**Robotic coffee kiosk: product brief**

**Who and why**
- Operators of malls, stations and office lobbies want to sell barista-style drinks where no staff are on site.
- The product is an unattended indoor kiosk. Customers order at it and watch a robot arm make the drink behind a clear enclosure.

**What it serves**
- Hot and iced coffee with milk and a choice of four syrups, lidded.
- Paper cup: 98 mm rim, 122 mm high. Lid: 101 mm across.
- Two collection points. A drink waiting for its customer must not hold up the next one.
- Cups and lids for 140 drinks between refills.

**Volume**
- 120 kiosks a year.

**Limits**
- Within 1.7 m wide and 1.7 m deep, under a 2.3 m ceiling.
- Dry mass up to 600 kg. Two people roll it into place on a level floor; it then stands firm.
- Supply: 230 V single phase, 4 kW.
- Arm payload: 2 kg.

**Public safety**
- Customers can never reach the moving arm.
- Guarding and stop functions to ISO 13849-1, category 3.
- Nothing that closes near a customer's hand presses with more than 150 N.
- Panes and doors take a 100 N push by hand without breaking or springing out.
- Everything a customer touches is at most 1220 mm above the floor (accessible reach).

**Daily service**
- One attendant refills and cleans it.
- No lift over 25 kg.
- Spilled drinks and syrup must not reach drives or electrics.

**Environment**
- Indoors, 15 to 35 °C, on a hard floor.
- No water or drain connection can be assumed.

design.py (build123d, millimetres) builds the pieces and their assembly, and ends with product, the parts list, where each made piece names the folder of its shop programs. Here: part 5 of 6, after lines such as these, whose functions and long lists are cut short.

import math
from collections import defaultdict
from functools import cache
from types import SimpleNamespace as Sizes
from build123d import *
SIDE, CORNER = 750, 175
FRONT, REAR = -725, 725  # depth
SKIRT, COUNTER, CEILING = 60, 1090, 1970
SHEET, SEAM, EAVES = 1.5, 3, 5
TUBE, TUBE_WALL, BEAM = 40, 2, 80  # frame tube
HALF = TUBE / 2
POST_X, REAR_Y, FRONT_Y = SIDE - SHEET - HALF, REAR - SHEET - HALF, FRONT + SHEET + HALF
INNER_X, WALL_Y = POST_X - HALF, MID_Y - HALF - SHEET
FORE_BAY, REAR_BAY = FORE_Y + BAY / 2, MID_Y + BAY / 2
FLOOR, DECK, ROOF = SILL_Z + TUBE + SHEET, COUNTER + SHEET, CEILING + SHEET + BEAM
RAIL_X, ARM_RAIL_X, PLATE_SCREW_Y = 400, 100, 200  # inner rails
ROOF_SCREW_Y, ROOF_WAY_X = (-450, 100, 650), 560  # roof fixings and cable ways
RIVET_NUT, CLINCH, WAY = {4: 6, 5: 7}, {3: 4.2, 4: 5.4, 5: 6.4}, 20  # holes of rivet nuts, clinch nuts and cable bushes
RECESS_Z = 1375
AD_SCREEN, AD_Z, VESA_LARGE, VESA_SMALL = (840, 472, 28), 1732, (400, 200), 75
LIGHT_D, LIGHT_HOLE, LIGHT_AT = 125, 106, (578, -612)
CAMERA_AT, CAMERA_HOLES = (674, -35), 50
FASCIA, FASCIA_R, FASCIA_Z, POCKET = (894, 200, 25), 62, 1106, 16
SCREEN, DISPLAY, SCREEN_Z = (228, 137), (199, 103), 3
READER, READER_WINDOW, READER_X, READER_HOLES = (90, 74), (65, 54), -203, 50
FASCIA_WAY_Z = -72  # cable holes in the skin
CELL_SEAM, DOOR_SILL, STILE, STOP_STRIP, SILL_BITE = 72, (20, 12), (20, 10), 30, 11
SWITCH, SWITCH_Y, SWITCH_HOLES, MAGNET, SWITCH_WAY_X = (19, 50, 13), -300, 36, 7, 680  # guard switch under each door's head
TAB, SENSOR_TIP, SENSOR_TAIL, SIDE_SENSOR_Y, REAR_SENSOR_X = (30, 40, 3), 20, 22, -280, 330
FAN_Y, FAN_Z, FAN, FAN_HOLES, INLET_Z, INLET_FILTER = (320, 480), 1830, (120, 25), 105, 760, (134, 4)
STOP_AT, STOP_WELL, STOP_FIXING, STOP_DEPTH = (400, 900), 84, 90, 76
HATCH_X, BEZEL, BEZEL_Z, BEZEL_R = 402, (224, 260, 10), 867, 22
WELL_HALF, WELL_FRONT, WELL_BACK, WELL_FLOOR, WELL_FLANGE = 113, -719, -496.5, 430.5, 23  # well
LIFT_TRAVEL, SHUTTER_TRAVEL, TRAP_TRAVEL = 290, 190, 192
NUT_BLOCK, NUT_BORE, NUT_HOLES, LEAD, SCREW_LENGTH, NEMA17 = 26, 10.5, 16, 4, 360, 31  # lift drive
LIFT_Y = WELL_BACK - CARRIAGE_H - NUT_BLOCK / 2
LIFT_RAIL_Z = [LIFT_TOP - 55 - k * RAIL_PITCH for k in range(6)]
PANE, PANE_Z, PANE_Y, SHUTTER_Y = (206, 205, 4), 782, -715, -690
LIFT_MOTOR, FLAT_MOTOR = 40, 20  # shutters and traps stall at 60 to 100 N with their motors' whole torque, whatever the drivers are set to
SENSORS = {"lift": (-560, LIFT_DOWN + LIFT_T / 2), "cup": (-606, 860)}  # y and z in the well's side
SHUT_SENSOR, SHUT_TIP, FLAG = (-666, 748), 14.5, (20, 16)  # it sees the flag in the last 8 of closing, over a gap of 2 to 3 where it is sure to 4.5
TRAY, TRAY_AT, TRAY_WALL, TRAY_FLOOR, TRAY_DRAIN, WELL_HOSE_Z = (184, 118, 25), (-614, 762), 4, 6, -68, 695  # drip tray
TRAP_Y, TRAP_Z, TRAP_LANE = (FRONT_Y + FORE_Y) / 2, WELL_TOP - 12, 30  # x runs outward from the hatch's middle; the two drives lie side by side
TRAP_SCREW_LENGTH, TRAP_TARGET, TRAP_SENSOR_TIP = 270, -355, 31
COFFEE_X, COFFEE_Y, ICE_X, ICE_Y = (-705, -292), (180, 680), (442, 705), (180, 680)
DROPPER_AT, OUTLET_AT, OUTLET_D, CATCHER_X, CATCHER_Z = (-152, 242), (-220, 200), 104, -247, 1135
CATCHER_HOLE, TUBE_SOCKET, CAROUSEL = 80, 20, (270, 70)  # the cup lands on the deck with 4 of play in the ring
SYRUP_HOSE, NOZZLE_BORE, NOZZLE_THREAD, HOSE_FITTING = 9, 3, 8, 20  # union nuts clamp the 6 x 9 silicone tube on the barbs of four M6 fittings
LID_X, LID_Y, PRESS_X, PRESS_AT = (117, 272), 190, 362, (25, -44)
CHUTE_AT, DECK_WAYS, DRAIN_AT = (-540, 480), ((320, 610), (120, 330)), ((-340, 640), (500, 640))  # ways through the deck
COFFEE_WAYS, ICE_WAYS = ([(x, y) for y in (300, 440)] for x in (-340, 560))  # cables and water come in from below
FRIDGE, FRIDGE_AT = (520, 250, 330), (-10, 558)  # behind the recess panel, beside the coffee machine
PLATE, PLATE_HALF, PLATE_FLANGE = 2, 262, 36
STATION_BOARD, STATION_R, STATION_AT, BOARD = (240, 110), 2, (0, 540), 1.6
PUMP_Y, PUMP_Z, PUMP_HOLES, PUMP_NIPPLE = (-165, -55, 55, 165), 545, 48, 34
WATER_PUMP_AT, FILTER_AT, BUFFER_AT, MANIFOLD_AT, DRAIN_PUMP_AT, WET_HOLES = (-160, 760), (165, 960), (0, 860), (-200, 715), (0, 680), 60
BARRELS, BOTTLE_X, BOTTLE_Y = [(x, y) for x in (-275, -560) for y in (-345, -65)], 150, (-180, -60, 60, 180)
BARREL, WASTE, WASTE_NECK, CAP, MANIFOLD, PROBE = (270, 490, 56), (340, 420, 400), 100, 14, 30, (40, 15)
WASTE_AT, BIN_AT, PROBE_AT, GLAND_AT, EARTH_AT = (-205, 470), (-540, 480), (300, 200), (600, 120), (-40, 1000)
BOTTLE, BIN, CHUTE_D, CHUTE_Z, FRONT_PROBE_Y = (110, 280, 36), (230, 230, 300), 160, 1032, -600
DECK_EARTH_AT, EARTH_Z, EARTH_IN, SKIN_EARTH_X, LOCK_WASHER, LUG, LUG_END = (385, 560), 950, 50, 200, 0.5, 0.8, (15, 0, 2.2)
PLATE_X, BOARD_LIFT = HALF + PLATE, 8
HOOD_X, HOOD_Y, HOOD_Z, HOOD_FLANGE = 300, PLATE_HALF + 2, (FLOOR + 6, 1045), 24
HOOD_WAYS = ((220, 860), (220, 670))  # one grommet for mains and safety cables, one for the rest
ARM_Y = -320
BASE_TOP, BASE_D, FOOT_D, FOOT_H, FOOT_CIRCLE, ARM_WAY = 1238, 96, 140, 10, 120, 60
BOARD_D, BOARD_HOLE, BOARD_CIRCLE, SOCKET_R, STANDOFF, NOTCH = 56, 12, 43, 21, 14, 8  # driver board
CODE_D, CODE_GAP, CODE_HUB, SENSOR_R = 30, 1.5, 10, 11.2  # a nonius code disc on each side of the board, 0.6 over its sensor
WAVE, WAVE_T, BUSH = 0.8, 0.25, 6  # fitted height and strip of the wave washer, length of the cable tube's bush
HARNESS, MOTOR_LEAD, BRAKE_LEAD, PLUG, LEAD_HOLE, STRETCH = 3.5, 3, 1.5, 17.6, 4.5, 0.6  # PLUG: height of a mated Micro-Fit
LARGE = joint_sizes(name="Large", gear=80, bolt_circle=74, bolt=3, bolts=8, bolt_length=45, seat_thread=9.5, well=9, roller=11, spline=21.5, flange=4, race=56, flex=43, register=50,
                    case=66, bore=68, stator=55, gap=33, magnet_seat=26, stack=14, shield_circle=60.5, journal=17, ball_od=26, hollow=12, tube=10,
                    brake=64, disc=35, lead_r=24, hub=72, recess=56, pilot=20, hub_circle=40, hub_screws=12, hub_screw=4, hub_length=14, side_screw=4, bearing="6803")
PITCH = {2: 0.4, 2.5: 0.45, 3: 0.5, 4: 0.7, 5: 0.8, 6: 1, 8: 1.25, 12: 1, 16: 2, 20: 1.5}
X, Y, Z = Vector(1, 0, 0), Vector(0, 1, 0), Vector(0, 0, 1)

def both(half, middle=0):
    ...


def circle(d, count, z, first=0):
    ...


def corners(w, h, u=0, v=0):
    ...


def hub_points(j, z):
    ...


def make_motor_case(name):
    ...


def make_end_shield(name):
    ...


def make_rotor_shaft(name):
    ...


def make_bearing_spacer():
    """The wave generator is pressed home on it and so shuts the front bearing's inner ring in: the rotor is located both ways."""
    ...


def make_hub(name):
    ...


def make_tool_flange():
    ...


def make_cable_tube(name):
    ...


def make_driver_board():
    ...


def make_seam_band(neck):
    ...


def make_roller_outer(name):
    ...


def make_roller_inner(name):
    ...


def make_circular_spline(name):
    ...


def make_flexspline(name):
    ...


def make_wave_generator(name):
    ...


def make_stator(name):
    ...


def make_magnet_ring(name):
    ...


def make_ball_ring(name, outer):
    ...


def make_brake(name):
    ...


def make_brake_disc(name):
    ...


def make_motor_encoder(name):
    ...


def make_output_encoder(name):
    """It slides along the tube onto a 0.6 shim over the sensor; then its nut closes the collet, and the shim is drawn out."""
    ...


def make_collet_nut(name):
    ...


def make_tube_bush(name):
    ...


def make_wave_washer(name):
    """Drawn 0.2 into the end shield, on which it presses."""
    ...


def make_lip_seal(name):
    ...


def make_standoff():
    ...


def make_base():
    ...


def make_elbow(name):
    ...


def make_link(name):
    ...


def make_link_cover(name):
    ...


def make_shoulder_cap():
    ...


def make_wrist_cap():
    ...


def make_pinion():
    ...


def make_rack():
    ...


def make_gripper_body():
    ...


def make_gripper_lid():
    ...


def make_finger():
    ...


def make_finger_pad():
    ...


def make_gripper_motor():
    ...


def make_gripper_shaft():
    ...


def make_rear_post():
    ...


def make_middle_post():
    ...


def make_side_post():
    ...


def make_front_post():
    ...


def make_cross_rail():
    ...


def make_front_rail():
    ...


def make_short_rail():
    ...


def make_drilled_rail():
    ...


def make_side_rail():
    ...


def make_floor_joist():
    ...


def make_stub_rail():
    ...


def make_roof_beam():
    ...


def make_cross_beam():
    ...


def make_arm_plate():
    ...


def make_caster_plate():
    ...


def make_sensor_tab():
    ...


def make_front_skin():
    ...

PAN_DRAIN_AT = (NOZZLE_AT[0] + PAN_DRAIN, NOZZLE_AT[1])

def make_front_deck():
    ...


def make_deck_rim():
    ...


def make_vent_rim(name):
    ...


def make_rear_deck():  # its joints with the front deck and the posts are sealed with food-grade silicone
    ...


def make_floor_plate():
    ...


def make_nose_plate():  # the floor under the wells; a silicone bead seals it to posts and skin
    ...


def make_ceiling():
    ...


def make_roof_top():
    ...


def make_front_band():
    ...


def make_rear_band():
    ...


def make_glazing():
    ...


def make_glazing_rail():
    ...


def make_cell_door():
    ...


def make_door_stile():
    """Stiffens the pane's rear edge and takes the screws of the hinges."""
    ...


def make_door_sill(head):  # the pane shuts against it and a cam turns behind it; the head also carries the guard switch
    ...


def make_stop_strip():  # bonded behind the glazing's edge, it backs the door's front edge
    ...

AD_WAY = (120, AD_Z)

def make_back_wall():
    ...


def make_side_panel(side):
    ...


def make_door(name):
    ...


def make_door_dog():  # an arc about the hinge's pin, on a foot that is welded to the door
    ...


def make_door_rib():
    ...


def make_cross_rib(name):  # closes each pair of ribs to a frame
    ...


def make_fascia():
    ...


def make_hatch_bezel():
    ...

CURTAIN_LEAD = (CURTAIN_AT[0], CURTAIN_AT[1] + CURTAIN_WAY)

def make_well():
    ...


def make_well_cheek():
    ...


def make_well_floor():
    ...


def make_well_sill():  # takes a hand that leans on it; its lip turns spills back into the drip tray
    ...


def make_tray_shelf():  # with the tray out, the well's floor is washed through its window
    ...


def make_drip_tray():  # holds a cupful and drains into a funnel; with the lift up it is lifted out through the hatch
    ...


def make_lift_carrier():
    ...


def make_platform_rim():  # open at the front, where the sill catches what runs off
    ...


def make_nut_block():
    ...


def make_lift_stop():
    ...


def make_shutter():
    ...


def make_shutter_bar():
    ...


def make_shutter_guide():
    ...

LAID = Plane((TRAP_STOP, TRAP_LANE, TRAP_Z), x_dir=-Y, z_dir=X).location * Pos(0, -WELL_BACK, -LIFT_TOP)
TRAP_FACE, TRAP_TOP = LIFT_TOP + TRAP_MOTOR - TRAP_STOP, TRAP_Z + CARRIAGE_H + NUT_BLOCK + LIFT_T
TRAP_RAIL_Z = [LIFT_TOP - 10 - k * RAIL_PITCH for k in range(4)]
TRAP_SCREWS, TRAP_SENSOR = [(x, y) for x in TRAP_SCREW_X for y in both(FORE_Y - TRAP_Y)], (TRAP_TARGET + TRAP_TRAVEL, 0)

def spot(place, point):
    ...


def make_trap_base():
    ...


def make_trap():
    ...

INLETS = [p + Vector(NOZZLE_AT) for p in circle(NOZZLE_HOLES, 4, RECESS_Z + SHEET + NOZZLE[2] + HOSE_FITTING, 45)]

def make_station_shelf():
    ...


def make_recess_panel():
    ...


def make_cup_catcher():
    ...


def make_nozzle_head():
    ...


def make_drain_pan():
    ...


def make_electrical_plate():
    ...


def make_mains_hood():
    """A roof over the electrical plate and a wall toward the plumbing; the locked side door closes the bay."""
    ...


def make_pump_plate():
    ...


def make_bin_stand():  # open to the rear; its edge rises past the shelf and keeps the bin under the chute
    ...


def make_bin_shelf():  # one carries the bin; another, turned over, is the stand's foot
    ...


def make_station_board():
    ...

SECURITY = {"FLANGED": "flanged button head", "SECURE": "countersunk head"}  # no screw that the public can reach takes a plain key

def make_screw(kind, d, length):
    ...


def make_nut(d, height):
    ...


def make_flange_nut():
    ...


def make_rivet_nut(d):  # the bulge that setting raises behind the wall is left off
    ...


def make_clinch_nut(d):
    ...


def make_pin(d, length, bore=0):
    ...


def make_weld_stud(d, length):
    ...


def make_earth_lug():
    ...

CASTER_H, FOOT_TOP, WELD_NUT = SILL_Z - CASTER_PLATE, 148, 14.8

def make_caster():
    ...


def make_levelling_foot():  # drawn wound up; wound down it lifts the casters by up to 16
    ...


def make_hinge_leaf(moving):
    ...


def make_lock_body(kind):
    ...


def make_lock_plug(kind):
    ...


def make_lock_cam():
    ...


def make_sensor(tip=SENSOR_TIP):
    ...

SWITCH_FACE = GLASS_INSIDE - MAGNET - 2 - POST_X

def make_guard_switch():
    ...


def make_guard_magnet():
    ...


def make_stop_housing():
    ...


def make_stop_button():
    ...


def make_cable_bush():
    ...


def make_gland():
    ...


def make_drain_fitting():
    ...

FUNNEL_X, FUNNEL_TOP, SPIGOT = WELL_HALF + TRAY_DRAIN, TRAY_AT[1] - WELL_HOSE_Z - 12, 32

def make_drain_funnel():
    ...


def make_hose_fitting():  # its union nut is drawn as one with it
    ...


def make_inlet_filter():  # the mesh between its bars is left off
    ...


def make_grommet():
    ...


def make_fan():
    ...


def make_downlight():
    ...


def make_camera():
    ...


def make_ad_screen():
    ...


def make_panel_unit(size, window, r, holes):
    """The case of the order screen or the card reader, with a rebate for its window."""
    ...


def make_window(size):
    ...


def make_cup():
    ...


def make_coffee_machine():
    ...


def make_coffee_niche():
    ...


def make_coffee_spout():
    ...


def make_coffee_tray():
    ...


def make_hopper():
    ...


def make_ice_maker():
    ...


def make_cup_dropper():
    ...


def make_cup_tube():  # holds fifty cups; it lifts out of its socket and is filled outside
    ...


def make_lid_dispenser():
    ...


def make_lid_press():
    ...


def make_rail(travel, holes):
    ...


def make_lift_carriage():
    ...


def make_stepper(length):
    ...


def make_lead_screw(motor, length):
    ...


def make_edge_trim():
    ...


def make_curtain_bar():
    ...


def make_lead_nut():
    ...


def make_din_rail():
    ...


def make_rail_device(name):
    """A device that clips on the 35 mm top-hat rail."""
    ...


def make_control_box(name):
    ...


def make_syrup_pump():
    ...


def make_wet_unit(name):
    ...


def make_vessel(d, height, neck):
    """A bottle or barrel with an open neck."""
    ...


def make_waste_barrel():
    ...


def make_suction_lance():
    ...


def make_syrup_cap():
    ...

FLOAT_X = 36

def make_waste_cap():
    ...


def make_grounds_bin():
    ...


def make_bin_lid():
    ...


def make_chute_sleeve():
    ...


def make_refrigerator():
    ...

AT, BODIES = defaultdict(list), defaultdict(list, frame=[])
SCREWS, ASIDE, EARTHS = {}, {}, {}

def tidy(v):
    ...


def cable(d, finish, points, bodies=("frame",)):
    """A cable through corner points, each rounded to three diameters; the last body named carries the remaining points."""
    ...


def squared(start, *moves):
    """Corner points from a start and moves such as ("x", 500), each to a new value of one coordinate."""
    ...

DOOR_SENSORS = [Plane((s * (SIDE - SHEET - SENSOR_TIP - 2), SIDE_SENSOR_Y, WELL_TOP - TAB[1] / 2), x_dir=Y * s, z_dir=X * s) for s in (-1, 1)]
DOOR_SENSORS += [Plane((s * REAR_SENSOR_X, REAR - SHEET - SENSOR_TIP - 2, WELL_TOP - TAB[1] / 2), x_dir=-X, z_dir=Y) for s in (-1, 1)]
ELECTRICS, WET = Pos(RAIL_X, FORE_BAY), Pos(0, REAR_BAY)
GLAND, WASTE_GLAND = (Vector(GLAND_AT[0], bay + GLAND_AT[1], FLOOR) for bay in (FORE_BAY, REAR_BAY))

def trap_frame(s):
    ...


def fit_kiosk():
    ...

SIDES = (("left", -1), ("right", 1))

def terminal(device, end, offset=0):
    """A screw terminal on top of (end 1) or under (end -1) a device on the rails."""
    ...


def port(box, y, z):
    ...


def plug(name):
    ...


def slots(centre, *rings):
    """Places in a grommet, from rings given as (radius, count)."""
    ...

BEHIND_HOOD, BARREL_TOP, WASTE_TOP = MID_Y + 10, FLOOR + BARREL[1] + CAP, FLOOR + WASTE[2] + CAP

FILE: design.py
def wire_kiosk():
    mains, low, data, earth, safe = "black rubber", "grey rubber", "blue rubber", "green rubber", "yellow rubber"
    lanes, deck_slots = iter(range(560, 700, 3)), slots(DECK_WAYS[0], (18, 9))
    hood_slots = [slots((RAIL_X + x, z), (19, 11), (8, 5)) for x, z in HOOD_WAYS[::-1]]
    round_front, relay = WELL_BACK + 14, lambda end, offset: terminal("Safety relay", end, offset)

    def link(d, finish, a, a_end, b, b_end):
        """From a terminal or socket to another on the plate, through a lane in front of the devices; an end of 0 leaves toward the door."""
        lane, za, zb = next(lanes), a.Z + a_end * 5 * d, b.Z + b_end * 5 * d
        cable(d, finish, [*squared(a, ("z", za), ("x", lane)), *squared(b, ("z", zb), ("x", lane))[::-1]])

    def behind(d, start, end, *moves):
        """From a socket (end 0) or an upper terminal (end 1) through its grommet in the hood, to the rear bay."""
        slot = next(hood_slots[end])
        return squared(start, ("z", start.Z + end * 5 * d), ("x", slot.X), ("z", slot.Y), *moves)

    def above(d, finish, start, end, *moves):
        """On through the deck's cable grommet."""
        slot = next(deck_slots)
        cable(d, finish, behind(d, start, end, ("y", slot.Y), ("x", slot.X), *moves))

    def forward(d, finish, start, end, tail):
        """Under the wells to a point that the tail, given from its end, leads to."""
        cable(d, finish, squared(start, ("z", start.Z + end * 5 * d), ("x", next(lanes)), ("z", tail[-1].Z), ("y", tail[-1].Y)) + tail[::-1])

    breaker = terminal("Breaker", -1)
    cable(12, mains, [(GLAND.X, REAR + 60, 6), (GLAND.X, GLAND.Y, 6), (GLAND.X, GLAND.Y, 835), (breaker.X, breaker.Y, 835), breaker])
    cable(6, mains, squared(terminal("Breaker", 1), ("z", 1000), ("y", terminal("Terminal block", 1, 45).Y), ("z", terminal("Terminal block", 1).Z)))
    link(4, earth, terminal("Terminal block", -1, -50), -1, terminal("Earth terminals", -1), -1)
    for k, (name, (lug, body)) in enumerate(EARTHS.items()):
        start, down = terminal("Earth terminals", 1, 6 * k - 24), [("y", lug.Y), ("x", lug.X), ("z", lug.Z)]
        beside = ("x", max(-660, min(lug.X, 660)) if abs(lug.X) > INNER_X else lug.X)
        if name == "deck":
            above(3, earth, start, 1, ("z", DECK + 30), ("y", lug.Y), ("x", lug.X + 25), ("z", lug.Z), ("x", lug.X))
            continue
        if name == "plate":
            way = squared(start, ("z", 1035), *down)
        elif lug.X > RAIL_X and lug.Y > FORE_BAY + HOOD_Y:
            way = behind(3, start, 1, ("y", BEHIND_HOOD), ("z", EARTH_Z + 40), beside, *down)
        else:
            way = squared(start, ("z", EARTH_Z + 40), ("y", round_front), beside, *down)
        cable(3, earth, way, ["frame"] * (len(way) - (3 if abs(lug.X) > INNER_X else 2)) + [body])
    for a, a_end, a_at, b, b_end, b_at, d in (("Terminal block", -1, 35, "Arm supply", 1, 20, 5), ("Terminal block", -1, -35, "Logic supply", 1, 0, 5), ("Arm supply", -1, 0, "Second contactor", -1, 0, 5),
                                              ("Second contactor", 1, 10, "Contactor", -1, 0, 5), ("Logic supply", -1, 0, "Fuse terminals", -1, 0, 5), ("Fuse terminals", 1, -15, "Safety relay", -1, 0, 3)):
        link(d, mains, terminal(a, a_end, a_at), a_end, terminal(b, b_end, b_at), b_end)
    for k, contactor in enumerate(("Contactor", "Second contactor", "Drive contactor")):  # its coil, and its mirror contact back to the relay
        link(3, mains, relay(1, 11 + 4 * k), 1, terminal(contactor, 1, -12), 1)
        link(3, safe, terminal(contactor, 1, -18), 1, relay(1, 23 + 4 * k), 1)
    link(5, mains, terminal("Contactor", 1, 10), 1, port("Arm controller", -60, 30), 0)
    for side, s in SIDES:
        link(4, low, relay(-1, 26 + 3 * s), -1, plug(f"{side} loop"), 0)
    link(5, low, terminal("Drive contactor", -1), -1, plug("drive loop"), 0)
    link(3, safe, relay(-1, 8), -1, plug("status"), 0)
    link(3, safe, relay(-1, 16), -1, port("Arm controller", 0, 30), 0)
    link(4, low, terminal("Fuse terminals", 1, -5), 1, plug("power"), 0)
    link(3, low, terminal("Fuse terminals", 1, 5), 1, port("Arm controller", -30, 30), 0)
    link(4, low, terminal("Fuse terminals", 1, 15), 1, port("Computer", -70, 40), 0)
    link(4, data, port("Computer", -70, 0), 0, port("Arm controller", 60, 0), 0)
    link(4, data, port("Computer", -45, 40), 0, plug("bus"), 0)
    cable(6, low, squared(port("Arm controller", -60, -30), ("x", 565), ("z", 1030), ("y", round_front), ("x", SOCKET_R), ("y", ARM_Y), ("z", BASE_TOP + LARGE.board_z - BOARD)))

    for k, (d, (x, y), _) in enumerate(((8, *COFFEE_WAYS), (6, *ICE_WAYS))):
        for size, finish, start, end, shift in ((d, mains, terminal("Terminal block", 1, 20 - 20 * k), 1, -3), (4, data, port("Computer", -20, 40 - 25 * k), 0, 5)):
            cable(size, finish, behind(size, start, end, ("y", BEHIND_HOOD + 70 * k + shift), ("x", x + shift - 60 * k), ("y", y), ("x", x + shift), ("z", DECK)))
    above(6, mains, terminal("Terminal block", 1, -20), 1, ("z", 1200), ("x", FRIDGE_AT[0] + FRIDGE[0] / 2))
    cable(4, data, [(FRIDGE_AT[0] - FRIDGE[0] / 2, 500, 1300), (COFFEE_X[1], 500, 1300)])
    above(6, data, port("Computer", 5, 40), 0, ("z", AD_WAY[1]), ("y", 400), ("x", AD_WAY[0]), ("y", WALL_Y))
    beam_z = CEILING + SHEET + BEAM / 2
    above(4, data, port("Computer", 30, 40), 0, ("z", beam_z), ("y", 400), ("x", ROOF_WAY_X + 4), ("y", CAMERA_AT[1]), ("x", CAMERA_AT[0]), ("z", CEILING))
    above(4, low, plug("output 6"), 0, ("z", beam_z), ("y", 390), ("x", ROOF_WAY_X - 4), ("y", LIGHT_AT[1] + 32))
    cable(4, low, [(LIGHT_AT[0] - 40, LIGHT_AT[1], CEILING + 39), (40 - LIGHT_AT[0], LIGHT_AT[1], CEILING + 39)])
    fan_x = SIDE - SHEET - 12
    above(4, low, plug("output 5"), 0, ("z", FAN_Z), ("x", fan_x), ("y", FAN_Y[1] + FAN[0] / 2))
    cable(4, low, squared((fan_x, FAN_Y[0], FAN_Z + FAN[0] / 2), ("z", 1950), ("x", -fan_x), ("z", FAN_Z + FAN[0] / 2)))
    for x in both(fan_x):
        cable(4, low, [(x, FAN_Y[0] + FAN[0] / 2, FAN_Z), (x, FAN_Y[1] - FAN[0] / 2, FAN_Z)])
    above(4, low, plug("stations"), 0, ("z", RECESS_Z + 40), ("y", 380), ("x", PRESS_X + 57), ("y", LID_Y + 60))
    stations = [PRESS_X + 45, LID_X[1] + 25, LID_X[1] - 25, LID_X[0] + 25, LID_X[0] - 25]
    for (a, b), face in zip(zip(stations[::2], stations[1::2]), (60, 65)):
        cable(4, low, squared((a, LID_Y + face, RECESS_Z + 60), ("y", LID_Y + 100), ("x", b), ("y", LID_Y + 65)))
    cable(4, low, squared((stations[-1], LID_Y + 65, RECESS_Z + 40), ("y", 410), ("x", DROPPER_AT[0]), ("y", DROPPER_AT[1] + CAROUSEL[0] / 2)))

    for k, y in enumerate(PUMP_Y):
        end = spot(WET, (PLATE_X + 24, y, PUMP_Z))
        cable(4, low, behind(4, plug(f"output {k}"), 0, ("y", end.Y), ("x", 260), ("z", end.Z), ("x", end.X)))
    pump = spot(WET, (PLATE_X + 96, WATER_PUMP_AT[0] + 15, WATER_PUMP_AT[1]))
    cable(4, low, behind(4, plug("output 4"), 0, ("y", pump.Y), ("z", pump.Z), ("x", pump.X)))
    pump = spot(WET, (HALF - 96, DRAIN_PUMP_AT[0] - 15, DRAIN_PUMP_AT[1]))
    cable(4, low, behind(4, plug("output 7"), 0, ("y", BEHIND_HOOD + 16), ("z", pump.Z), ("x", pump.X - 30), ("y", pump.Y), ("x", pump.X)))
    chain = [Vector(*BARRELS[k], BARREL_TOP - CAP / 2) for k in (1, 3, 2, 0)]
    cable(4, low, behind(4, plug("water"), 0, ("y", BEHIND_HOOD - 20), ("z", 740), ("x", chain[0].X + 18), ("y", chain[0].Y), ("z", BARREL_TOP)))
    for a, b in zip(chain, chain[1:]):
        rim = (b - a).normalized() * (BARREL[2] / 2 + 3)
        cable(4, low, [a + rim, b - rim])
    cable(4, low, behind(4, plug("waste"), 0, ("y", BEHIND_HOOD - 10), ("z", 610), ("x", WASTE_AT[0] + FLOAT_X), ("y", WASTE_AT[1]), ("z", WASTE_TOP)))
    cable(4, low, behind(4, plug("leak"), 0, ("y", PROBE_AT[1]), ("x", PROBE_AT[0]), ("z", FLOOR + PROBE[1])))
    for side, s in SIDES:
        motors = {"lift": (s * HATCH_X, LIFT_Y, WELL_FLOOR - SHEET - LIFT_MOTOR), "shutter": (s * HATCH_X, SHUTTER_Y, WELL_FLOOR - SHEET - FLAT_MOTOR),
                  "trap": tuple(spot(trap_frame(s) * LAID, (0, LIFT_Y + 21, TRAP_FACE - FLAT_MOTOR / 2)))}
        for k, (name, end) in enumerate(motors.items()):
            forward(4, low, plug(f"{side} {name} motor"), 0, squared(end, ("z", 335 - 12 * k + 3 * s), ("y", max(end[1], FRONT_Y + TUBE))))
        tail = s * HATCH_X + WELL_HALF + SENSOR_TAIL
        ends = [(low, plug(f"{side} {name}"), 0, at) for name, at in SENSORS.items()] + [(safe, relay(-1, 4 * s - 12), -1, SHUT_SENSOR)]
        for finish, start, end, at in ends:
            forward(3, finish, start, end, squared((tail, *at), ("x", tail + 14), ("z", 280 + 5 * s)))
        forward(3, safe, relay(-1, 3 * s - 25), -1, squared(spot(trap_frame(s), (*TRAP_SENSOR, TRAP_Z - SENSOR_TAIL)), ("z", 265 + 2 * s)))
        for t in (-1, 1):  # sender and receiver share a plug
            back = s * HATCH_X + t * WELL_HALF
            forward(3, low, plug(f"{side} curtain"), 0, squared((back, *CURTAIN_LEAD), ("x", back + 18 * t), ("z", 800), ("y", -678), ("z", 254 + 4 * s + 2 * t)))
    forward(4, low, plug("leak"), 0, squared((HATCH_X, FRONT_PROBE_Y, FLOOR + PROBE[1]), ("z", 215)))
    cable(4, low, [(x, FRONT_PROBE_Y, FLOOR + PROBE[1] / 2) for x in both(HATCH_X - PROBE[0] / 2)])
    way_z = FASCIA_Z + FASCIA_WAY_Z
    for k, (x, top) in enumerate(((0, FASCIA_Z + SCREEN_Z - SCREEN[1] / 2), (READER_X, FASCIA_Z - READER[1] / 2))):
        forward(3, data, port("Computer", 55 + 20 * k, -40), 0, squared((x, FRONT - 11.5, top), ("z", way_z - 4), ("y", -620 - 6 * k), ("z", 240 - 6 * k)))

    left, right, rear_left, rear_right = [plane.origin - plane.z_dir * SENSOR_TAIL for plane in DOOR_SENSORS]
    cable(3, safe, squared(relay(1, 0), ("z", right.Z), ("x", 600), ("y", right.Y), ("x", right.X)))
    cable(3, safe, squared(relay(1, -6), ("z", left.Z), ("y", round_front + 8), ("x", -600), ("y", left.Y), ("x", left.X)))
    cable(3, safe, behind(3, relay(1, 6), 1, ("y", 660), ("z", rear_right.Z), ("x", rear_right.X), ("y", rear_right.Y)))
    cable(3, safe, behind(3, relay(1, 6) + X * 10, 1, ("y", BEHIND_HOOD - 16), ("z", rear_left.Z), ("x", rear_left.X), ("y", rear_left.Y)))
    cable(4, safe, behind(4, relay(1, -12), 1, ("y", STOP_AT[0]), ("z", STOP_AT[1]), ("x", SIDE - SHEET - STOP_DEPTH)))
    for s in (-1, 1):
        above(4, safe, relay(1, -18) + X * 5 * (1 + s), 1, ("z", beam_z + 5 * s), ("y", 380), ("x", ROOF_WAY_X), ("y", SWITCH_Y), ("x", s * SWITCH_WAY_X),
              ("z", CEILING - DOOR_SILL[1] - SWITCH[2] / 2), ("x", s * (POST_X + SWITCH_FACE - SWITCH[0])))


def plumb_kiosk():
    clear, deck_slots, waste_slots = "clear", slots(DECK_WAYS[1], (12, 4)), slots(WASTE_AT, (16, 5))
    wet = lambda at, dy, dz, x=48: spot(WET, (PLATE_X + x, at[0] + dy, at[1] + dz))

    # All four barrels feed the pump; the float valve of one that runs empty shuts
    for k, at in enumerate(BARRELS):
        end = wet(MANIFOLD_AT, 20 * k - 30, 0, -PLATE - MANIFOLD)
        cable(8, clear, [(*at, BARREL_TOP), (*at, end.Z), (at[0] - 60, end.Y, end.Z), end])
    outlet, inlet = wet(MANIFOLD_AT, -42, 0, -PLATE - MANIFOLD / 2), wet(WATER_PUMP_AT, -42, 0)
    cable(8, clear, [outlet, (outlet.X, BEHIND_HOOD, outlet.Z), (inlet.X, BEHIND_HOOD, inlet.Z), inlet])
    cable(8, clear, squared(wet(WATER_PUMP_AT, 0, 35), ("z", 1020), ("y", wet(FILTER_AT, 0, 0).Y), ("z", wet(FILTER_AT, 0, 35).Z)))
    cable(8, clear, squared(wet(FILTER_AT, 0, 0, 96), ("x", 180), ("y", wet(BUFFER_AT, 50, 0).Y), ("x", wet(BUFFER_AT, 0, 0, 130).X)))
    cable(8, clear, squared(wet(BUFFER_AT, -40, -50, 130), ("x", 240), ("y", 682), ("x", COFFEE_WAYS[1][0]), ("y", COFFEE_WAYS[1][1]), ("z", DECK)))
    cable(8, clear, squared(wet(BUFFER_AT, ICE_WAYS[1][1] - REAR_BAY, -80, 130), ("x", ICE_WAYS[1][0]), ("z", DECK)))
    cable(6, clear, [(FRIDGE_AT[0] - FRIDGE[0] / 2, 500, 1350), (COFFEE_X[1], 500, 1350)])  # milk, rinsed by the coffee machine after each drink
    # 2.2 m of 6 bore with 1.25 m of lift: syrup of 0.15 Pa s needs 0.4 bar for 2 mL a second
    for k, (y, bottle, end) in enumerate(zip(PUMP_Y, BOTTLE_Y, INLETS)):
        (intake, outlet), slot, under, over = (wet((y, PUMP_Z), 0, dz, 12) for dz in both(PUMP_NIPPLE)), next(deck_slots), 990 + 11 * k, 1460 + 11 * k
        cable(SYRUP_HOSE, clear, [*squared((BOTTLE_X, REAR_BAY + bottle, FLOOR + BOTTLE[1] + CAP), ("z", 478)), *squared(intake, ("z", 478))[::-1]])
        cable(SYRUP_HOSE, clear, squared(outlet, ("z", 612), ("x", 205), ("z", under)) + [(slot.X, slot.Y, under), (slot.X, slot.Y, over), (30, 300, over), (end.X, end.Y, over), end])
    # Drains are laid with a fall to the waste barrel
    drains = [((*DRAIN_AT[0], DECK), [("z", 900)]), ((*DRAIN_AT[1], DECK), [("z", 1000), ("y", 696)]), ((*PAN_DRAIN_AT, COUNTER - 24), [("z", 860)])]
    drains += [((x - WELL_HALF - SPIGOT, TRAY_AT[0], WELL_HOSE_Z), [("x", x - WELL_HALF - SPIGOT - 30), ("y", -460 + x / 40)]) for x in both(HATCH_X)]
    for (top, moves), slot in zip(drains, waste_slots):
        cable(9, clear, squared(top, *moves, ("x", slot.X), ("y", slot.Y), ("z", WASTE_TOP - 40)))
    # The waste barrel stays where it is: the drain pump empties it in ten minutes into a floor drain or cans, through a hose that ends in a self-closing coupling
    # While the coupling is shut, the pump's pressure switch stops it
    intake, outlet = (wet(DRAIN_PUMP_AT, dy, 0, -PLATE - 48) for dy in (42, -42))
    cable(12, clear, [*squared((WASTE_AT[0] - FLOAT_X, WASTE_AT[1], WASTE_TOP), ("z", 610), ("y", 560)), *squared(intake, ("y", 560))[::-1]])
    cable(12, clear, squared(outlet, ("y", 280), ("z", 600), ("y", BEHIND_HOOD + 10), ("x", WASTE_GLAND.X), ("y", WASTE_GLAND.Y), ("z", 30), ("y", REAR + 60)))


def made(folder, material, finish, **more):
    return {"folder": folder, "material": material, "finish": finish, **more}


def bought(name, finish, grams, material=None, threads=(), **more):
    return {"bought": name, "finish": finish, "grams": grams, **({"material": material} if material else {}), **({"threads": list(threads)} if threads else {}), **more}


def thread(d, points, way, length, male=False):
    return [{"male": male, "d": d, "pitch": PITCH[d], "from": tidy(p), "to": tidy(Vector(p) + way * length)} for p in points]


def screw_piece(kind, d, length):
    if kind not in SECURITY:
        return {"bought": f"{kind} {'' if kind == 'TAPPING' else 'M'}{d}x{length}"}
    head = 0.62 * d * (kind == "SECURE")
    return bought(f"pin-Torx security screw M{d} x {length}, {SECURITY[kind]}, A2", "stainless steel", round(0.005 * d * d * (length + 2 * d), 1), STAINLESS,
                  thread(d, [-Z * head], -Z, length - head, True))


def joint_pieces(j, size, motor, grams):
    """The made and bought pieces of one size of joint."""
    gear = f"strain wave reducer size {size}, 100:1, with crossed roller output bearing"
    brake, mass = f"spring-applied brake 48 V, {'0.7' if j is LARGE else '0.1'} N m", iter(grams)  # it holds the payload, and slips under the reducer's momentary peak
    code_disc = f"magnetic nonius code disc {CODE_D}, 32 pole pairs, on a collet hub with nut for a shaft of {j.tube - 0.2:g} to {j.tube}"
    folder = lambda what: f"{j.name.lower()}_{what}"
    pieces = {
        "motor case": made(folder("motor_case"), ALLOY, "aluminium"),
        "end shield": made(folder("end_shield"), ALLOY, "aluminium"),
        "rotor shaft": made(folder("rotor_shaft"), SHAFT_STEEL, "steel"),
        "hub": made(folder("hub"), ALLOY, "aluminium"),
        "cable tube": made(folder("cable_tube"), STAINLESS, "stainless steel"),
        "output bearing outer ring": bought(gear, "steel", next(mass), "steel"),
        "output bearing inner ring": bought(gear, "steel", next(mass), "steel", thread(j.hub_screw, hub_points(j, j.bearing_z), -Z, j.roller)),
        "circular spline": bought(gear, "blackened steel", next(mass), "steel", thread(2, circle(j.bolt_circle, 2, j.flange_z), Z, 6)),
        "flexspline": bought(gear, "steel", next(mass), "steel"),
        "wave generator": bought(gear, "steel", next(mass), "steel"),
        "stator": bought(f"frameless servo motor {motor}", "copper", next(mass), "steel"),
        "magnet ring": bought(f"frameless servo motor {motor}", "blackened steel", next(mass), "steel"),
        "brake": bought(brake, "zinc steel", next(mass), "steel"),
        "brake disc": bought(brake, "brown plastic", next(mass), "steel"),
        "motor encoder ring": bought(f"magnetic nonius code disc {CODE_D} x {j.journal - 1.5}, 32 pole pairs", "black plastic", 9, "steel"),
        "output encoder ring": bought(code_disc, "black plastic", 8, "aluminium"),
        "collet nut": bought(code_disc, "aluminium", 2, "aluminium"),
        "tube bush": bought(f"polymer sleeve bearing {j.tube} x {j.hollow} x {BUSH}, for 2 m/s", "grey plastic", 0.2, "acetal (POM)"),
        "wave washer": bought(f"wave washer for a {j.ball_od} bearing seat, 1.5 free, 20 N at {WAVE}", "blackened steel", 0.2, "spring steel", flexible=True),
        "lip seal": bought(f"lip seal {j.hub} x {j.gear} x 4", "black rubber", 4, "rubber NBR"),
        "bearing inner ring": {"bought": f"BEARING {j.bearing}"},
        "bearing outer ring": {"bought": f"BEARING {j.bearing}"}}
    return {f"{j.name} {what}": piece for what, piece in pieces.items()}


ALLOY, STAINLESS, MILD, THIN, CASTING, ZINCED = "aluminium 6061-T6", "stainless steel 304", "mild steel S235", "steel DC01", "aluminium A356", "galvanised steel DX51D"
SHAFT_STEEL, FREE_STEEL, LIGHT_SHEET = "alloy steel 42CrMo4", "free-cutting steel 11SMnPb30", "aluminium 5052-H32"
HARD_CLINCH = {"material": "stainless steel 17-4PH", "finish": "stainless steel"}  # the precipitation-hardened kind, which clinches in 304 sheet
CHARCOAL, GREY, DARK, BLACK, SILVER, BLUE = "#404041 paint", "#5a5a5c paint", "#2c2c2e paint", "#222325 plastic", "#c6c8cb paint", "#7590c2 paint"
STEPPER = "NEMA 17 stepper motor 24 V 1.7 A, IP65 with shaft seal, with Tr8x4 lead screw and nut"
FLAT_STEPPER = "flat NEMA 17 stepper motor 24 V 1 A, 0.1 N m, IP65 with shaft seal, with Tr8x4 lead screw and nut"
SERVO = "geared servo motor 25 mm with encoder, CAN driver and power-off brake, 48 V 5 W, 0.45 N m"
LIGHT_CURTAIN = "light curtain 24 V 1 W, PNP, 170 high, sees 14 mm, sender and receiver"
COFFEE = "bean-to-cup coffee machine 230 V 2700 W with thermostat and thermal fuse"
STOP = "emergency stop button 40 mm in a flush IP65 housing with brass inserts, two NC contacts, 24 V 3 A"


if __name__ == "__main__":
    fit_kiosk()
    wire_kiosk()
    plumb_kiosk()
    assembly = Compound(children=[
        *[place * make_rear_post() for place in AT["Rear post"]],  # Rear post
        *[place * make_middle_post() for place in AT["Middle post"]],  # Middle post
        *[place * make_side_post() for place in AT["Side post"]],  # Side post
        *[place * make_front_post() for place in AT["Front post"]],  # Front post
        *[place * make_front_rail() for place in AT["Front rail"]],  # Front rail
        *[place * make_cross_rail() for place in AT["Cross rail"]],  # Cross rail
        *[place * make_stub_rail() for place in AT["Stub rail"]],  # Stub rail
        *[place * make_short_rail() for place in AT["Short rail"]],  # Short rail
        *[place * make_drilled_rail() for place in AT["Drilled rail"]],  # Drilled rail
        *[place * make_side_rail() for place in AT["Side rail"]],  # Side rail
        *[place * make_floor_joist() for place in AT["Floor joist"]],  # Floor joist
        *[place * make_nose_plate() for place in AT["Nose plate"]],  # Nose plate
        *[place * make_arm_plate() for place in AT["Arm plate"]],  # Arm plate
        *[place * make_roof_beam() for place in AT["Roof beam"]],  # Roof beam
        *[place * make_cross_beam() for place in AT["Cross beam"]],  # Cross beam
        *[place * make_caster_plate() for place in AT["Caster plate"]],  # Caster plate
        *[place * make_nut(16, WELD_NUT) for place in AT["Weld nut"]],  # Weld nut
        *[place * make_sensor_tab() for place in AT["Sensor tab"]],  # Sensor tab
        *[place * make_rivet_nut(5) for place in AT["Rivet nut M5"]],  # Rivet nut M5
        *[place * make_rivet_nut(4) for place in AT["Rivet nut M4"]],  # Rivet nut M4
        *[place * make_cable_bush() for place in AT["Cable bush"]],  # Cable bush
        *[place * make_caster() for place in AT["Caster"]],  # Caster
        *[place * make_levelling_foot() for place in AT["Levelling foot"]],  # Levelling foot
        *[place * make_nut(16, 8) for place in AT["Nut M16"]],  # Nut M16
        *[place * make_floor_plate() for place in AT["Floor plate"]],  # Floor plate
        *[place * make_electrical_plate() for place in AT["Electrical plate"]],  # Electrical plate
        *[place * make_pin(CLINCH[3] + 0.04, 10, 3) for place in AT["Clinch standoff M3x10"]],  # Clinch standoff M3x10
        *[place * make_clinch_nut(4) for place in AT["Clinch nut M4"]],  # Clinch nut M4
        *[place * make_din_rail() for place in AT["DIN rail"]],  # DIN rail
        *[place * make_weld_stud(4, 10) for place in AT["Earth stud"]],  # Earth stud
        *[place * make_pin(8, LOCK_WASHER, 4.3) for place in AT["Earth lock washer"]],  # Earth lock washer
        *[place * make_earth_lug() for place in AT["Earth lug"]],  # Earth lug
        *[place * make_nut(4, 3.2) for place in AT["Nut M4"]],  # Nut M4
        *[place * make_control_box("Arm controller") for place in AT["Arm controller"]],  # Arm controller
        *[place * make_control_box("Computer") for place in AT["Computer"]],  # Computer
        *[place * make_station_board() for place in AT["Station board"]],  # Station board
        *[place * make_mains_hood() for place in AT["Mains hood"]],  # Mains hood
        *[place * make_rail_device("Breaker") for place in AT["Breaker"]],  # Breaker
        *[place * make_rail_device("Terminal block") for place in AT["Terminal block"]],  # Terminal block
        *[place * make_rail_device("Contactor") for place in AT["Contactor"]],  # Contactor
        *[place * make_rail_device("Drive contactor") for place in AT["Drive contactor"]],  # Drive contactor
        *[place * make_rail_device("Safety relay") for place in AT["Safety relay"]],  # Safety relay
        *[place * make_rail_device("Earth terminals") for place in AT["Earth terminals"]],  # Earth terminals
        *[place * make_rail_device("Arm supply") for place in AT["Arm supply"]],  # Arm supply
        *[place * make_rail_device("Logic supply") for place in AT["Logic supply"]],  # Logic supply
        *[place * make_rail_device("Fuse terminals") for place in AT["Fuse terminals"]],  # Fuse terminals
        *[place * make_gland() for place in AT["Cable gland"]],  # Cable gland
        *[place * make_nut(20, 10) for place in AT["Nut M20"]],  # Nut M20
        *[place * make_pump_plate() for place in AT["Pump plate"]],  # Pump plate
        *[place * make_clinch_nut(3) for place in AT["Clinch nut M3"]],  # Clinch nut M3
        *[place * make_syrup_pump() for place in AT["Syrup pump"]],  # Syrup pump
        *[place * make_wet_unit("Water pump") for place in AT["Water pump"]],  # Water pump
        *[place * make_wet_unit("Drain pump") for place in AT["Drain pump"]],  # Drain pump
        *[place * make_wet_unit("Water manifold") for place in AT["Water manifold"]],  # Water manifold
        *[place * make_wet_unit("Water filter") for place in AT["Water filter"]],  # Water filter
        *[place * make_wet_unit("Buffer tank") for place in AT["Buffer tank"]],  # Buffer tank
        *[place * make_sensor() for place in AT["Door sensor"]],  # Door sensor
        *[place * make_nut(12, 6) for place in AT["Nut M12"]],  # Nut M12
        *[place * make_front_deck() for place in AT["Front deck"]],  # Front deck
        *[place * make_deck_rim() for place in AT["Deck rim"]],  # Deck rim
        *[place * make_rear_deck() for place in AT["Rear deck"]],  # Rear deck
        *[place * make_vent_rim("Wide vent rim") for place in AT["Wide vent rim"]],  # Wide vent rim
        *[place * make_vent_rim("Narrow vent rim") for place in AT["Narrow vent rim"]],  # Narrow vent rim
        *[place * make_grommet() for place in AT["Grommet"]],  # Grommet
        *[place * make_trap_base() for place in AT["Trap base"]],  # Trap base
        *[place * make_rail(TRAP_TRAVEL, tuple(TRAP_RAIL_Z)) for place in AT["Trap rail"]],  # Trap rail
        *[place * make_stepper(FLAT_MOTOR) for place in AT["Flat stepper"]],  # Flat stepper
        *[place * make_lead_screw(FLAT_MOTOR, TRAP_SCREW_LENGTH) for place in AT["Trap screw"]],  # Trap screw
        *[place * make_lead_nut() for place in AT["Flat lead nut"]],  # Flat lead nut
        *[place * make_sensor(TRAP_SENSOR_TIP) for place in AT["Trap sensor"]],  # Trap sensor
        *[place * make_trap() for place in AT["Trap"]],  # Trap
        *[place * make_well() for place in AT["Well"]],  # Well
        *[place * make_well_cheek() for place in AT["Well cheek"]],  # Well cheek
        *[place * make_well_floor() for place in AT["Well floor"]],  # Well floor
        *[place * make_tray_shelf() for place in AT["Tray shelf"]],  # Tray shelf
        *[place * make_well_sill() for place in AT["Well sill"]],  # Well sill
        *[place * make_pin(CLINCH[3] + 0.04, 20, 3) for place in AT["Clinch standoff M3x20"]],  # Clinch standoff M3x20
        *[place * make_sensor() for place in AT["Well sensor"]],  # Well sensor
        *[place * make_sensor(SHUT_TIP) for place in AT["Shutter sensor"]],  # Shutter sensor
        *[place * make_curtain_bar() for place in AT["Curtain sender"]],  # Curtain sender
        *[place * make_curtain_bar() for place in AT["Curtain receiver"]],  # Curtain receiver
        *[place * make_drain_funnel() for place in AT["Drain funnel"]],  # Drain funnel
        *[place * make_drip_tray() for place in AT["Drip tray"]],  # Drip tray
        *[place * make_rail(LIFT_TRAVEL, tuple(LIFT_RAIL_Z)) for place in AT["Lift rail"]],  # Lift rail
        *[place * make_lift_carriage() for place in AT["Lift carriage"]],  # Lift carriage
        *[place * make_stepper(LIFT_MOTOR) for place in AT["Stepper"]],  # Stepper
        *[place * make_lead_screw(LIFT_MOTOR, SCREW_LENGTH) for place in AT["Lead screw"]],  # Lead screw
        *[place * make_lead_nut() for place in AT["Lead nut"]],  # Lead nut
        *[place * make_nut_block() for place in AT["Nut block"]],  # Nut block
        *[place * make_lift_stop() for place in AT["Lift stop"]],  # Lift stop
        *[place * make_lift_carrier() for place in AT["Lift carrier"]],  # Lift carrier
        *[place * make_platform_rim() for place in AT["Platform rim"]],  # Platform rim
        *[place * make_shutter_bar() for place in AT["Shutter bar"]],  # Shutter bar
        *[place * make_shutter() for place in AT["Shutter"]],  # Shutter
        *[place * make_edge_trim() for place in AT["Edge trim"]],  # Edge trim
        *[place * make_lead_screw(FLAT_MOTOR, SCREW_LENGTH) for place in AT["Shutter screw"]],  # Shutter screw
        *[place * make_shutter_guide() for place in AT["Shutter guide"]],  # Shutter guide
        *[place * make_ceiling() for place in AT["Ceiling"]],  # Ceiling
        *[place * make_camera() for place in AT["Camera"]],  # Camera
        *[place * make_downlight() for place in AT["Downlight"]],  # Downlight
        *[place * make_back_wall() for place in AT["Back wall"]],  # Back wall
        *[place * make_weld_stud(6, 50) for place in AT["Weld stud"]],  # Weld stud
        *[place * make_pin(14, TUBE - 2 * TUBE_WALL, 6.4) for place in AT["Spacer sleeve"]],  # Spacer sleeve

        *[place * make_ad_screen() for place in AT["Advertising screen"]],  # Advertising screen
        *[place * make_flange_nut() for place in AT["Nut M6"]],  # Nut M6
        *[place * make_rotor_shaft("Large") for place in AT["Large rotor shaft"]],  # Large rotor shaft
        *[place * make_bearing_spacer() for place in AT["Bearing spacer"]],  # Bearing spacer
        *[place * make_magnet_ring("Large") for place in AT["Large magnet ring"]],  # Large magnet ring
        *[place * make_tube_bush("Large") for place in AT["Large tube bush"]],  # Large tube bush
        *[place * make_wave_washer("Large") for place in AT["Large wave washer"]],  # Large wave washer
        *[place * make_motor_case("Large") for place in AT["Large motor case"]],  # Large motor case
        *[place * make_ball_ring("Large", False) for place in AT["Large bearing inner ring"]],  # Large bearing inner ring
        *[place * make_ball_ring("Large", True) for place in AT["Large bearing outer ring"]],  # Large bearing outer ring
        *[place * make_stator("Large") for place in AT["Large stator"]],  # Large stator
        *[place * make_end_shield("Large") for place in AT["Large end shield"]],  # Large end shield
        *[place * make_pin(LEAD_HOLE + 0.04, 8, 3.1) for place in AT["Lead grommet"]],  # Lead grommet
        *[place * make_brake("Large") for place in AT["Large brake"]],  # Large brake
        *[place * make_brake_disc("Large") for place in AT["Large brake disc"]],  # Large brake disc
        *[place * make_standoff() for place in AT["Board standoff"]],  # Board standoff
        *[place * make_motor_encoder("Large") for place in AT["Large motor encoder ring"]],  # Large motor encoder ring
        *[place * make_roller_outer("Large") for place in AT["Large output bearing outer ring"]],  # Large output bearing outer ring
        *[place * make_circular_spline("Large") for place in AT["Large circular spline"]],  # Large circular spline
        *[place * make_roller_inner("Large") for place in AT["Large output bearing inner ring"]],  # Large output bearing inner ring
        *[place * make_flexspline("Large") for place in AT["Large flexspline"]],  # Large flexspline
        *[place * make_wave_generator("Large") for place in AT["Large wave generator"]],  # Large wave generator
        *[place * make_hub("Large") for place in AT["Large hub"]],  # Large hub
        *[place * make_cable_tube("Large") for place in AT["Large cable tube"]],  # Large cable tube
        *[place * make_pin(3, 8) for place in AT["Dowel 3x8"]],  # Dowel 3x8
        *[place * make_base() for place in AT["Base"]],  # Base
        *[place * make_lip_seal("Large") for place in AT["Large lip seal"]],  # Large lip seal
        *[place * make_output_encoder("Large") for place in AT["Large output encoder ring"]],  # Large output encoder ring
        *[place * make_collet_nut("Large") for place in AT["Large collet nut"]],  # Large collet nut
        *[place * make_driver_board() for place in AT["Driver board"]],  # Driver board
        *[place * make_elbow("Shoulder") for place in AT["Shoulder"]],  # Shoulder
        *[place * make_seam_band(96) for place in AT["Seam band 96"]],  # Seam band 96
        *[place * make_shoulder_cap() for place in AT["Shoulder cap"]],  # Shoulder cap
        *[place * make_link("Upper arm") for place in AT["Upper arm"]],  # Upper arm
        *[place * make_link_cover("Upper arm") for place in AT["Upper arm cover"]],  # Upper arm cover
        *[place * make_rotor_shaft("Small") for place in AT["Small rotor shaft"]],  # Small rotor shaft
        *[place * make_magnet_ring("Small") for place in AT["Small magnet ring"]],  # Small magnet ring
        *[place * make_tube_bush("Small") for place in AT["Small tube bush"]],  # Small tube bush
        *[place * make_wave_washer("Small") for place in AT["Small wave washer"]],  # Small wave washer
        *[place * make_motor_case("Small") for place in AT["Small motor case"]],  # Small motor case
        *[place * make_ball_ring("Small", False) for place in AT["Small bearing inner ring"]],  # Small bearing inner ring
        *[place * make_ball_ring("Small", True) for place in AT["Small bearing outer ring"]],  # Small bearing outer ring
        *[place * make_stator("Small") for place in AT["Small stator"]],  # Small stator
        *[place * make_end_shield("Small") for place in AT["Small end shield"]],  # Small end shield
        *[place * make_brake("Small") for place in AT["Small brake"]],  # Small brake
        *[place * make_brake_disc("Small") for place in AT["Small brake disc"]],  # Small brake disc
        *[place * make_motor_encoder("Small") for place in AT["Small motor encoder ring"]],  # Small motor encoder ring
        *[place * make_roller_outer("Small") for place in AT["Small output bearing outer ring"]],  # Small output bearing outer ring
        *[place * make_circular_spline("Small") for place in AT["Small circular spline"]],  # Small circular spline
        *[place * make_roller_inner("Small") for place in AT["Small output bearing inner ring"]],  # Small output bearing inner ring
        *[place * make_flexspline("Small") for place in AT["Small flexspline"]],  # Small flexspline
        *[place * make_wave_generator("Small") for place in AT["Small wave generator"]],  # Small wave generator
        *[place * make_hub("Small") for place in AT["Small hub"]],  # Small hub
        *[place * make_cable_tube("Small") for place in AT["Small cable tube"]],  # Small cable tube
        *[place * make_link("Forearm") for place in AT["Forearm"]],  # Forearm
        *[place * make_lip_seal("Small") for place in AT["Small lip seal"]],  # Small lip seal
        *[place * make_output_encoder("Small") for place in AT["Small output encoder ring"]],  # Small output encoder ring
        *[place * make_collet_nut("Small") for place in AT["Small collet nut"]],  # Small collet nut
        *[place * make_seam_band(82) for place in AT["Seam band 82"]],  # Seam band 82
        *[place * make_link_cover("Forearm") for place in AT["Forearm cover"]],  # Forearm cover
        *[place * make_elbow("Wrist") for place in AT["Wrist"]],  # Wrist
        *[place * make_seam_band(64) for place in AT["Seam band 64"]],  # Seam band 64
        *[place * make_wrist_cap() for place in AT["Wrist cap"]],  # Wrist cap
        *[place * make_tool_flange() for place in AT["Tool flange"]],  # Tool flange
        *[place * make_pin(6, 12) for place in AT["Dowel 6x12"]],  # Dowel 6x12
        *[place * make_gripper_body() for place in AT["Gripper body"]],  # Gripper body
        *[place * make_gripper_motor() for place in AT["Gripper motor"]],  # Gripper motor
        *[place * make_gripper_shaft() for place in AT["Gripper motor shaft"]],  # Gripper motor shaft
        *[place * make_pinion() for place in AT["Pinion"]],  # Pinion
        *[place * make_rack() for place in AT["Rack"]],  # Rack
        *[place * make_gripper_lid() for place in AT["Gripper lid"]],  # Gripper lid
        *[place * make_finger() for place in AT["Finger"]],  # Finger
        *[place * make_finger_pad() for place in AT["Finger pad"]],  # Finger pad
        *[place * make_pin(6, 20) for place in AT["Dowel 6x20"]],  # Dowel 6x20
        *[place * make_glazing() for place in AT["Glazing"]],  # Glazing
        *[place * make_glazing_rail() for place in AT["Glazing rail"]],  # Glazing rail
        *[place * make_stop_strip() for place in AT["Stop strip"]],  # Stop strip
        *[place * make_door_sill(False) for place in AT["Door sill"]],  # Door sill
        *[place * make_door_sill(True) for place in AT["Door head"]],  # Door head
        *[place * make_guard_switch() for place in AT["Guard switch"]],  # Guard switch
        *[place * make_cell_door() for place in AT["Cell door"]],  # Cell door
        *[place * make_door_stile() for place in AT["Door stile"]],  # Door stile
        *[place * make_guard_magnet() for place in AT["Guard magnet"]],  # Guard magnet
        *[place * make_lock_body("Short lock") for place in AT["Short lock body"]],  # Short lock body
        *[place * make_lock_plug("Short lock") for place in AT["Short lock plug"]],  # Short lock plug
        *[place * make_hopper() for place in AT["Hopper"]],  # Hopper
        *[place * make_coffee_tray() for place in AT["Coffee tray"]],  # Coffee tray
        *[place * make_coffee_machine() for place in AT["Coffee machine"]],  # Coffee machine
        *[place * make_coffee_niche() for place in AT["Coffee niche"]],  # Coffee niche
        *[place * make_coffee_spout() for place in AT["Coffee spout"]],  # Coffee spout
        *[place * make_ice_maker() for place in AT["Ice maker"]],  # Ice maker
        *[place * make_cup() for place in AT["Cup"]],  # Cup
        *[place * make_drain_pan() for place in AT["Drain pan"]],  # Drain pan
        *[place * make_drain_fitting() for place in AT["Drain fitting"]],  # Drain fitting
        *[place * make_station_shelf() for place in AT["Station shelf"]],  # Station shelf
        *[place * make_cup_catcher() for place in AT["Cup catcher"]],  # Cup catcher
        *[place * make_cup_dropper() for place in AT["Cup dropper"]],  # Cup dropper
        *[place * make_cup_tube() for place in AT["Cup tube"]],  # Cup tube
        *[place * make_nozzle_head() for place in AT["Nozzle head"]],  # Nozzle head
        *[place * make_hose_fitting() for place in AT["Hose fitting"]],  # Hose fitting
        *[place * make_lid_dispenser() for place in AT["Lid dispenser"]],  # Lid dispenser
        *[place * make_lid_press() for place in AT["Lid press"]],  # Lid press
        *[place * make_recess_panel() for place in AT["Recess panel"]],  # Recess panel
        *[place * make_fascia() for place in AT["Fascia"]],  # Fascia
        *[place * make_panel_unit(SCREEN, DISPLAY, 3, tuple(corners(VESA_SMALL, VESA_SMALL))) for place in AT["Order screen"]],  # Order screen
        *[place * make_window(DISPLAY) for place in AT["Order display"]],  # Order display
        *[place * make_panel_unit(READER, READER_WINDOW, 6, tuple((x, 0) for x in both(READER_HOLES / 2))) for place in AT["Card reader"]],  # Card reader
        *[place * make_window(READER_WINDOW) for place in AT["Reader window"]],  # Reader window
        *[place * make_front_skin() for place in AT["Front skin"]],  # Front skin
        *[place * make_hatch_bezel() for place in AT["Hatch bezel"]],  # Hatch bezel
        *[place * make_vessel(*BARREL) for place in AT["Water barrel"]],  # Water barrel
        *[place * make_suction_lance() for place in AT["Suction lance"]],  # Suction lance
        *[place * make_vessel(*BOTTLE) for place in AT["Syrup bottle"]],  # Syrup bottle
        *[place * make_syrup_cap() for place in AT["Syrup cap"]],  # Syrup cap
        *[place * make_waste_barrel() for place in AT["Waste barrel"]],  # Waste barrel
        *[place * make_waste_cap() for place in AT["Waste cap"]],  # Waste cap
        *[place * make_pin(*PROBE) for place in AT["Leak probe"]],  # Leak probe
        *[place * make_bin_stand() for place in AT["Bin stand"]],  # Bin stand
        *[place * make_bin_shelf() for place in AT["Bin shelf"]],  # Bin shelf
        *[place * make_grounds_bin() for place in AT["Grounds bin"]],  # Grounds bin
        *[place * make_bin_lid() for place in AT["Bin lid"]],  # Bin lid
        *[place * make_chute_sleeve() for place in AT["Chute sleeve"]],  # Chute sleeve
        *[place * make_refrigerator() for place in AT["Refrigerator"]],  # Refrigerator
        *[place * make_side_panel(-1) for place in AT["Left side panel"]],  # Left side panel
        *[place * make_fan() for place in AT["Fan"]],  # Fan
        *[place * make_inlet_filter() for place in AT["Inlet filter"]],  # Inlet filter
        *[place * make_door("Side door") for place in AT["Side door"]],  # Side door
        *[place * make_door_rib() for place in AT["Door rib"]],  # Door rib
        *[place * make_door_dog() for place in AT["Door dog"]],  # Door dog
        *[place * make_cross_rib("Side door") for place in AT["Side cross rib"]],  # Side cross rib
        *[place * make_cross_rib("Rear door") for place in AT["Rear cross rib"]],  # Rear cross rib
        *[place * make_clinch_nut(5) for place in AT["Clinch nut M5"]],  # Clinch nut M5
        *[place * make_lock_body("Lock") for place in AT["Lock body"]],  # Lock body
        *[place * make_lock_plug("Lock") for place in AT["Lock plug"]],  # Lock plug
        *[place * make_lock_cam() for place in AT["Lock cam"]],  # Lock cam
        *[place * make_hinge_leaf(False) for place in AT["Fixed hinge leaf"]],  # Fixed hinge leaf
        *[place * make_hinge_leaf(True) for place in AT["Door hinge leaf"]],  # Door hinge leaf
        *[place * make_door("Rear door") for place in AT["Rear door"]],  # Rear door
        *[place * make_side_panel(1) for place in AT["Right side panel"]],  # Right side panel
        *[place * make_stop_housing() for place in AT["Stop housing"]],  # Stop housing
        *[place * make_stop_button() for place in AT["Stop button"]],  # Stop button
        *[place * make_roof_top() for place in AT["Roof top"]],  # Roof top
        *[place * make_front_band() for place in AT["Front band"]],  # Front band
        *[place * make_rear_band() for place in AT["Rear band"]],  # Rear band
        *[place * make_screw("ISO4017", 8, 12) for place in AT["Bolt M8x12"]],  # Bolt M8x12
        *[place * make_screw("ISO4017", 8, 10) for place in AT["Bolt M8x10"]],  # Bolt M8x10
        *[place * make_screw("ISO7380", 3, 6) for place in AT["Button screw M3x6"]],  # Button screw M3x6
        *[place * make_screw("ISO7380", 3, 8) for place in AT["Button screw M3x8"]],  # Button screw M3x8
        *[place * make_screw("ISO7380", 4, 10) for place in AT["Button screw M4x10"]],  # Button screw M4x10
        *[place * make_screw("ISO7380", 4, 20) for place in AT["Button screw M4x20"]],  # Button screw M4x20
        *[place * make_screw("ISO7380", 4, 6) for place in AT["Button screw M4x6"]],  # Button screw M4x6
        *[place * make_screw("ISO7380", 4, 8) for place in AT["Button screw M4x8"]],  # Button screw M4x8
        *[place * make_screw("ISO7380", 5, 10) for place in AT["Button screw M5x10"]],  # Button screw M5x10
        *[place * make_screw("ISO7380", 6, 10) for place in AT["Button screw M6x10"]],  # Button screw M6x10
        *[place * make_screw("ISO4762", 2.5, 25) for place in AT["Cap screw M2.5x25"]],  # Cap screw M2.5x25
        *[place * make_screw("ISO4762", 2.5, 6) for place in AT["Cap screw M2.5x6"]],  # Cap screw M2.5x6
        *[place * make_screw("ISO4762", 2, 12) for place in AT["Cap screw M2x12"]],  # Cap screw M2x12
        *[place * make_screw("ISO4762", 2, 6) for place in AT["Cap screw M2x6"]],  # Cap screw M2x6
        *[place * make_screw("ISO4762", 3, 10) for place in AT["Cap screw M3x10"]],  # Cap screw M3x10
        *[place * make_screw("ISO4762", 3, 12) for place in AT["Cap screw M3x12"]],  # Cap screw M3x12
        *[place * make_screw("ISO4762", 3, 35) for place in AT["Cap screw M3x35"]],  # Cap screw M3x35
        *[place * make_screw("ISO4762", 3, 45) for place in AT["Cap screw M3x45"]],  # Cap screw M3x45
        *[place * make_screw("ISO4762", 3, 5) for place in AT["Cap screw M3x5"]],  # Cap screw M3x5
        *[place * make_screw("ISO4762", 3, 8) for place in AT["Cap screw M3x8"]],  # Cap screw M3x8
        *[place * make_screw("ISO4762", 4, 14) for place in AT["Cap screw M4x14"]],  # Cap screw M4x14
        *[place * make_screw("ISO4762", 6, 16) for place in AT["Cap screw M6x16"]],  # Cap screw M6x16
        *[place * make_screw("ISO4762", 6, 20) for place in AT["Cap screw M6x20"]],  # Cap screw M6x20
        *[place * make_screw("ISO10642", 2, 8) for place in AT["Sunk screw M2x8"]],  # Sunk screw M2x8
        *[place * make_screw("ISO10642", 3, 10) for place in AT["Sunk screw M3x10"]],  # Sunk screw M3x10
        *[place * make_screw("ISO10642", 4, 12) for place in AT["Sunk screw M4x12"]],  # Sunk screw M4x12
        *[place * make_screw("ISO10642", 4, 20) for place in AT["Sunk screw M4x20"]],  # Sunk screw M4x20
        *[place * make_screw("SECURE", 5, 12) for place in AT["Security screw M5x12"]],  # Security screw M5x12
        *[place * make_screw("SECURE", 5, 16) for place in AT["Security screw M5x16"]],  # Security screw M5x16
        *[place * make_screw("SECURE", 5, 20) for place in AT["Security screw M5x20"]],  # Security screw M5x20
        *[place * make_screw("FLANGED", 4, 12) for place in AT["Flanged screw M4x12"]],  # Flanged screw M4x12
        *[place * make_screw("FLANGED", 4, 25) for place in AT["Flanged screw M4x25"]],  # Flanged screw M4x25
        *[place * make_screw("FLANGED", 4, 35) for place in AT["Flanged screw M4x35"]],  # Flanged screw M4x35
        *[place * make_screw("FLANGED", 5, 12) for place in AT["Flanged screw M5x12"]],  # Flanged screw M5x12
        *[place * make_screw("TAPPING", 2.9, 8) for place in AT["Tapping screw 2.9x8"]],  # Tapping screw 2.9x8
        *[place * make_screw("TAPPING", 2.9, 9.5) for place in AT["Tapping screw 2.9x9.5"]],  # Tapping screw 2.9x9.5
        *[place * make_screw("TAPPING", 4.2, 16) for place in AT["Tapping screw 4.2x16"]],  # Tapping screw 4.2x16
        *[place * make_screw("TAPPING", 4.2, 9.5) for place in AT["Tapping screw 4.2x9.5"]],  # Tapping screw 4.2x9.5
    ])
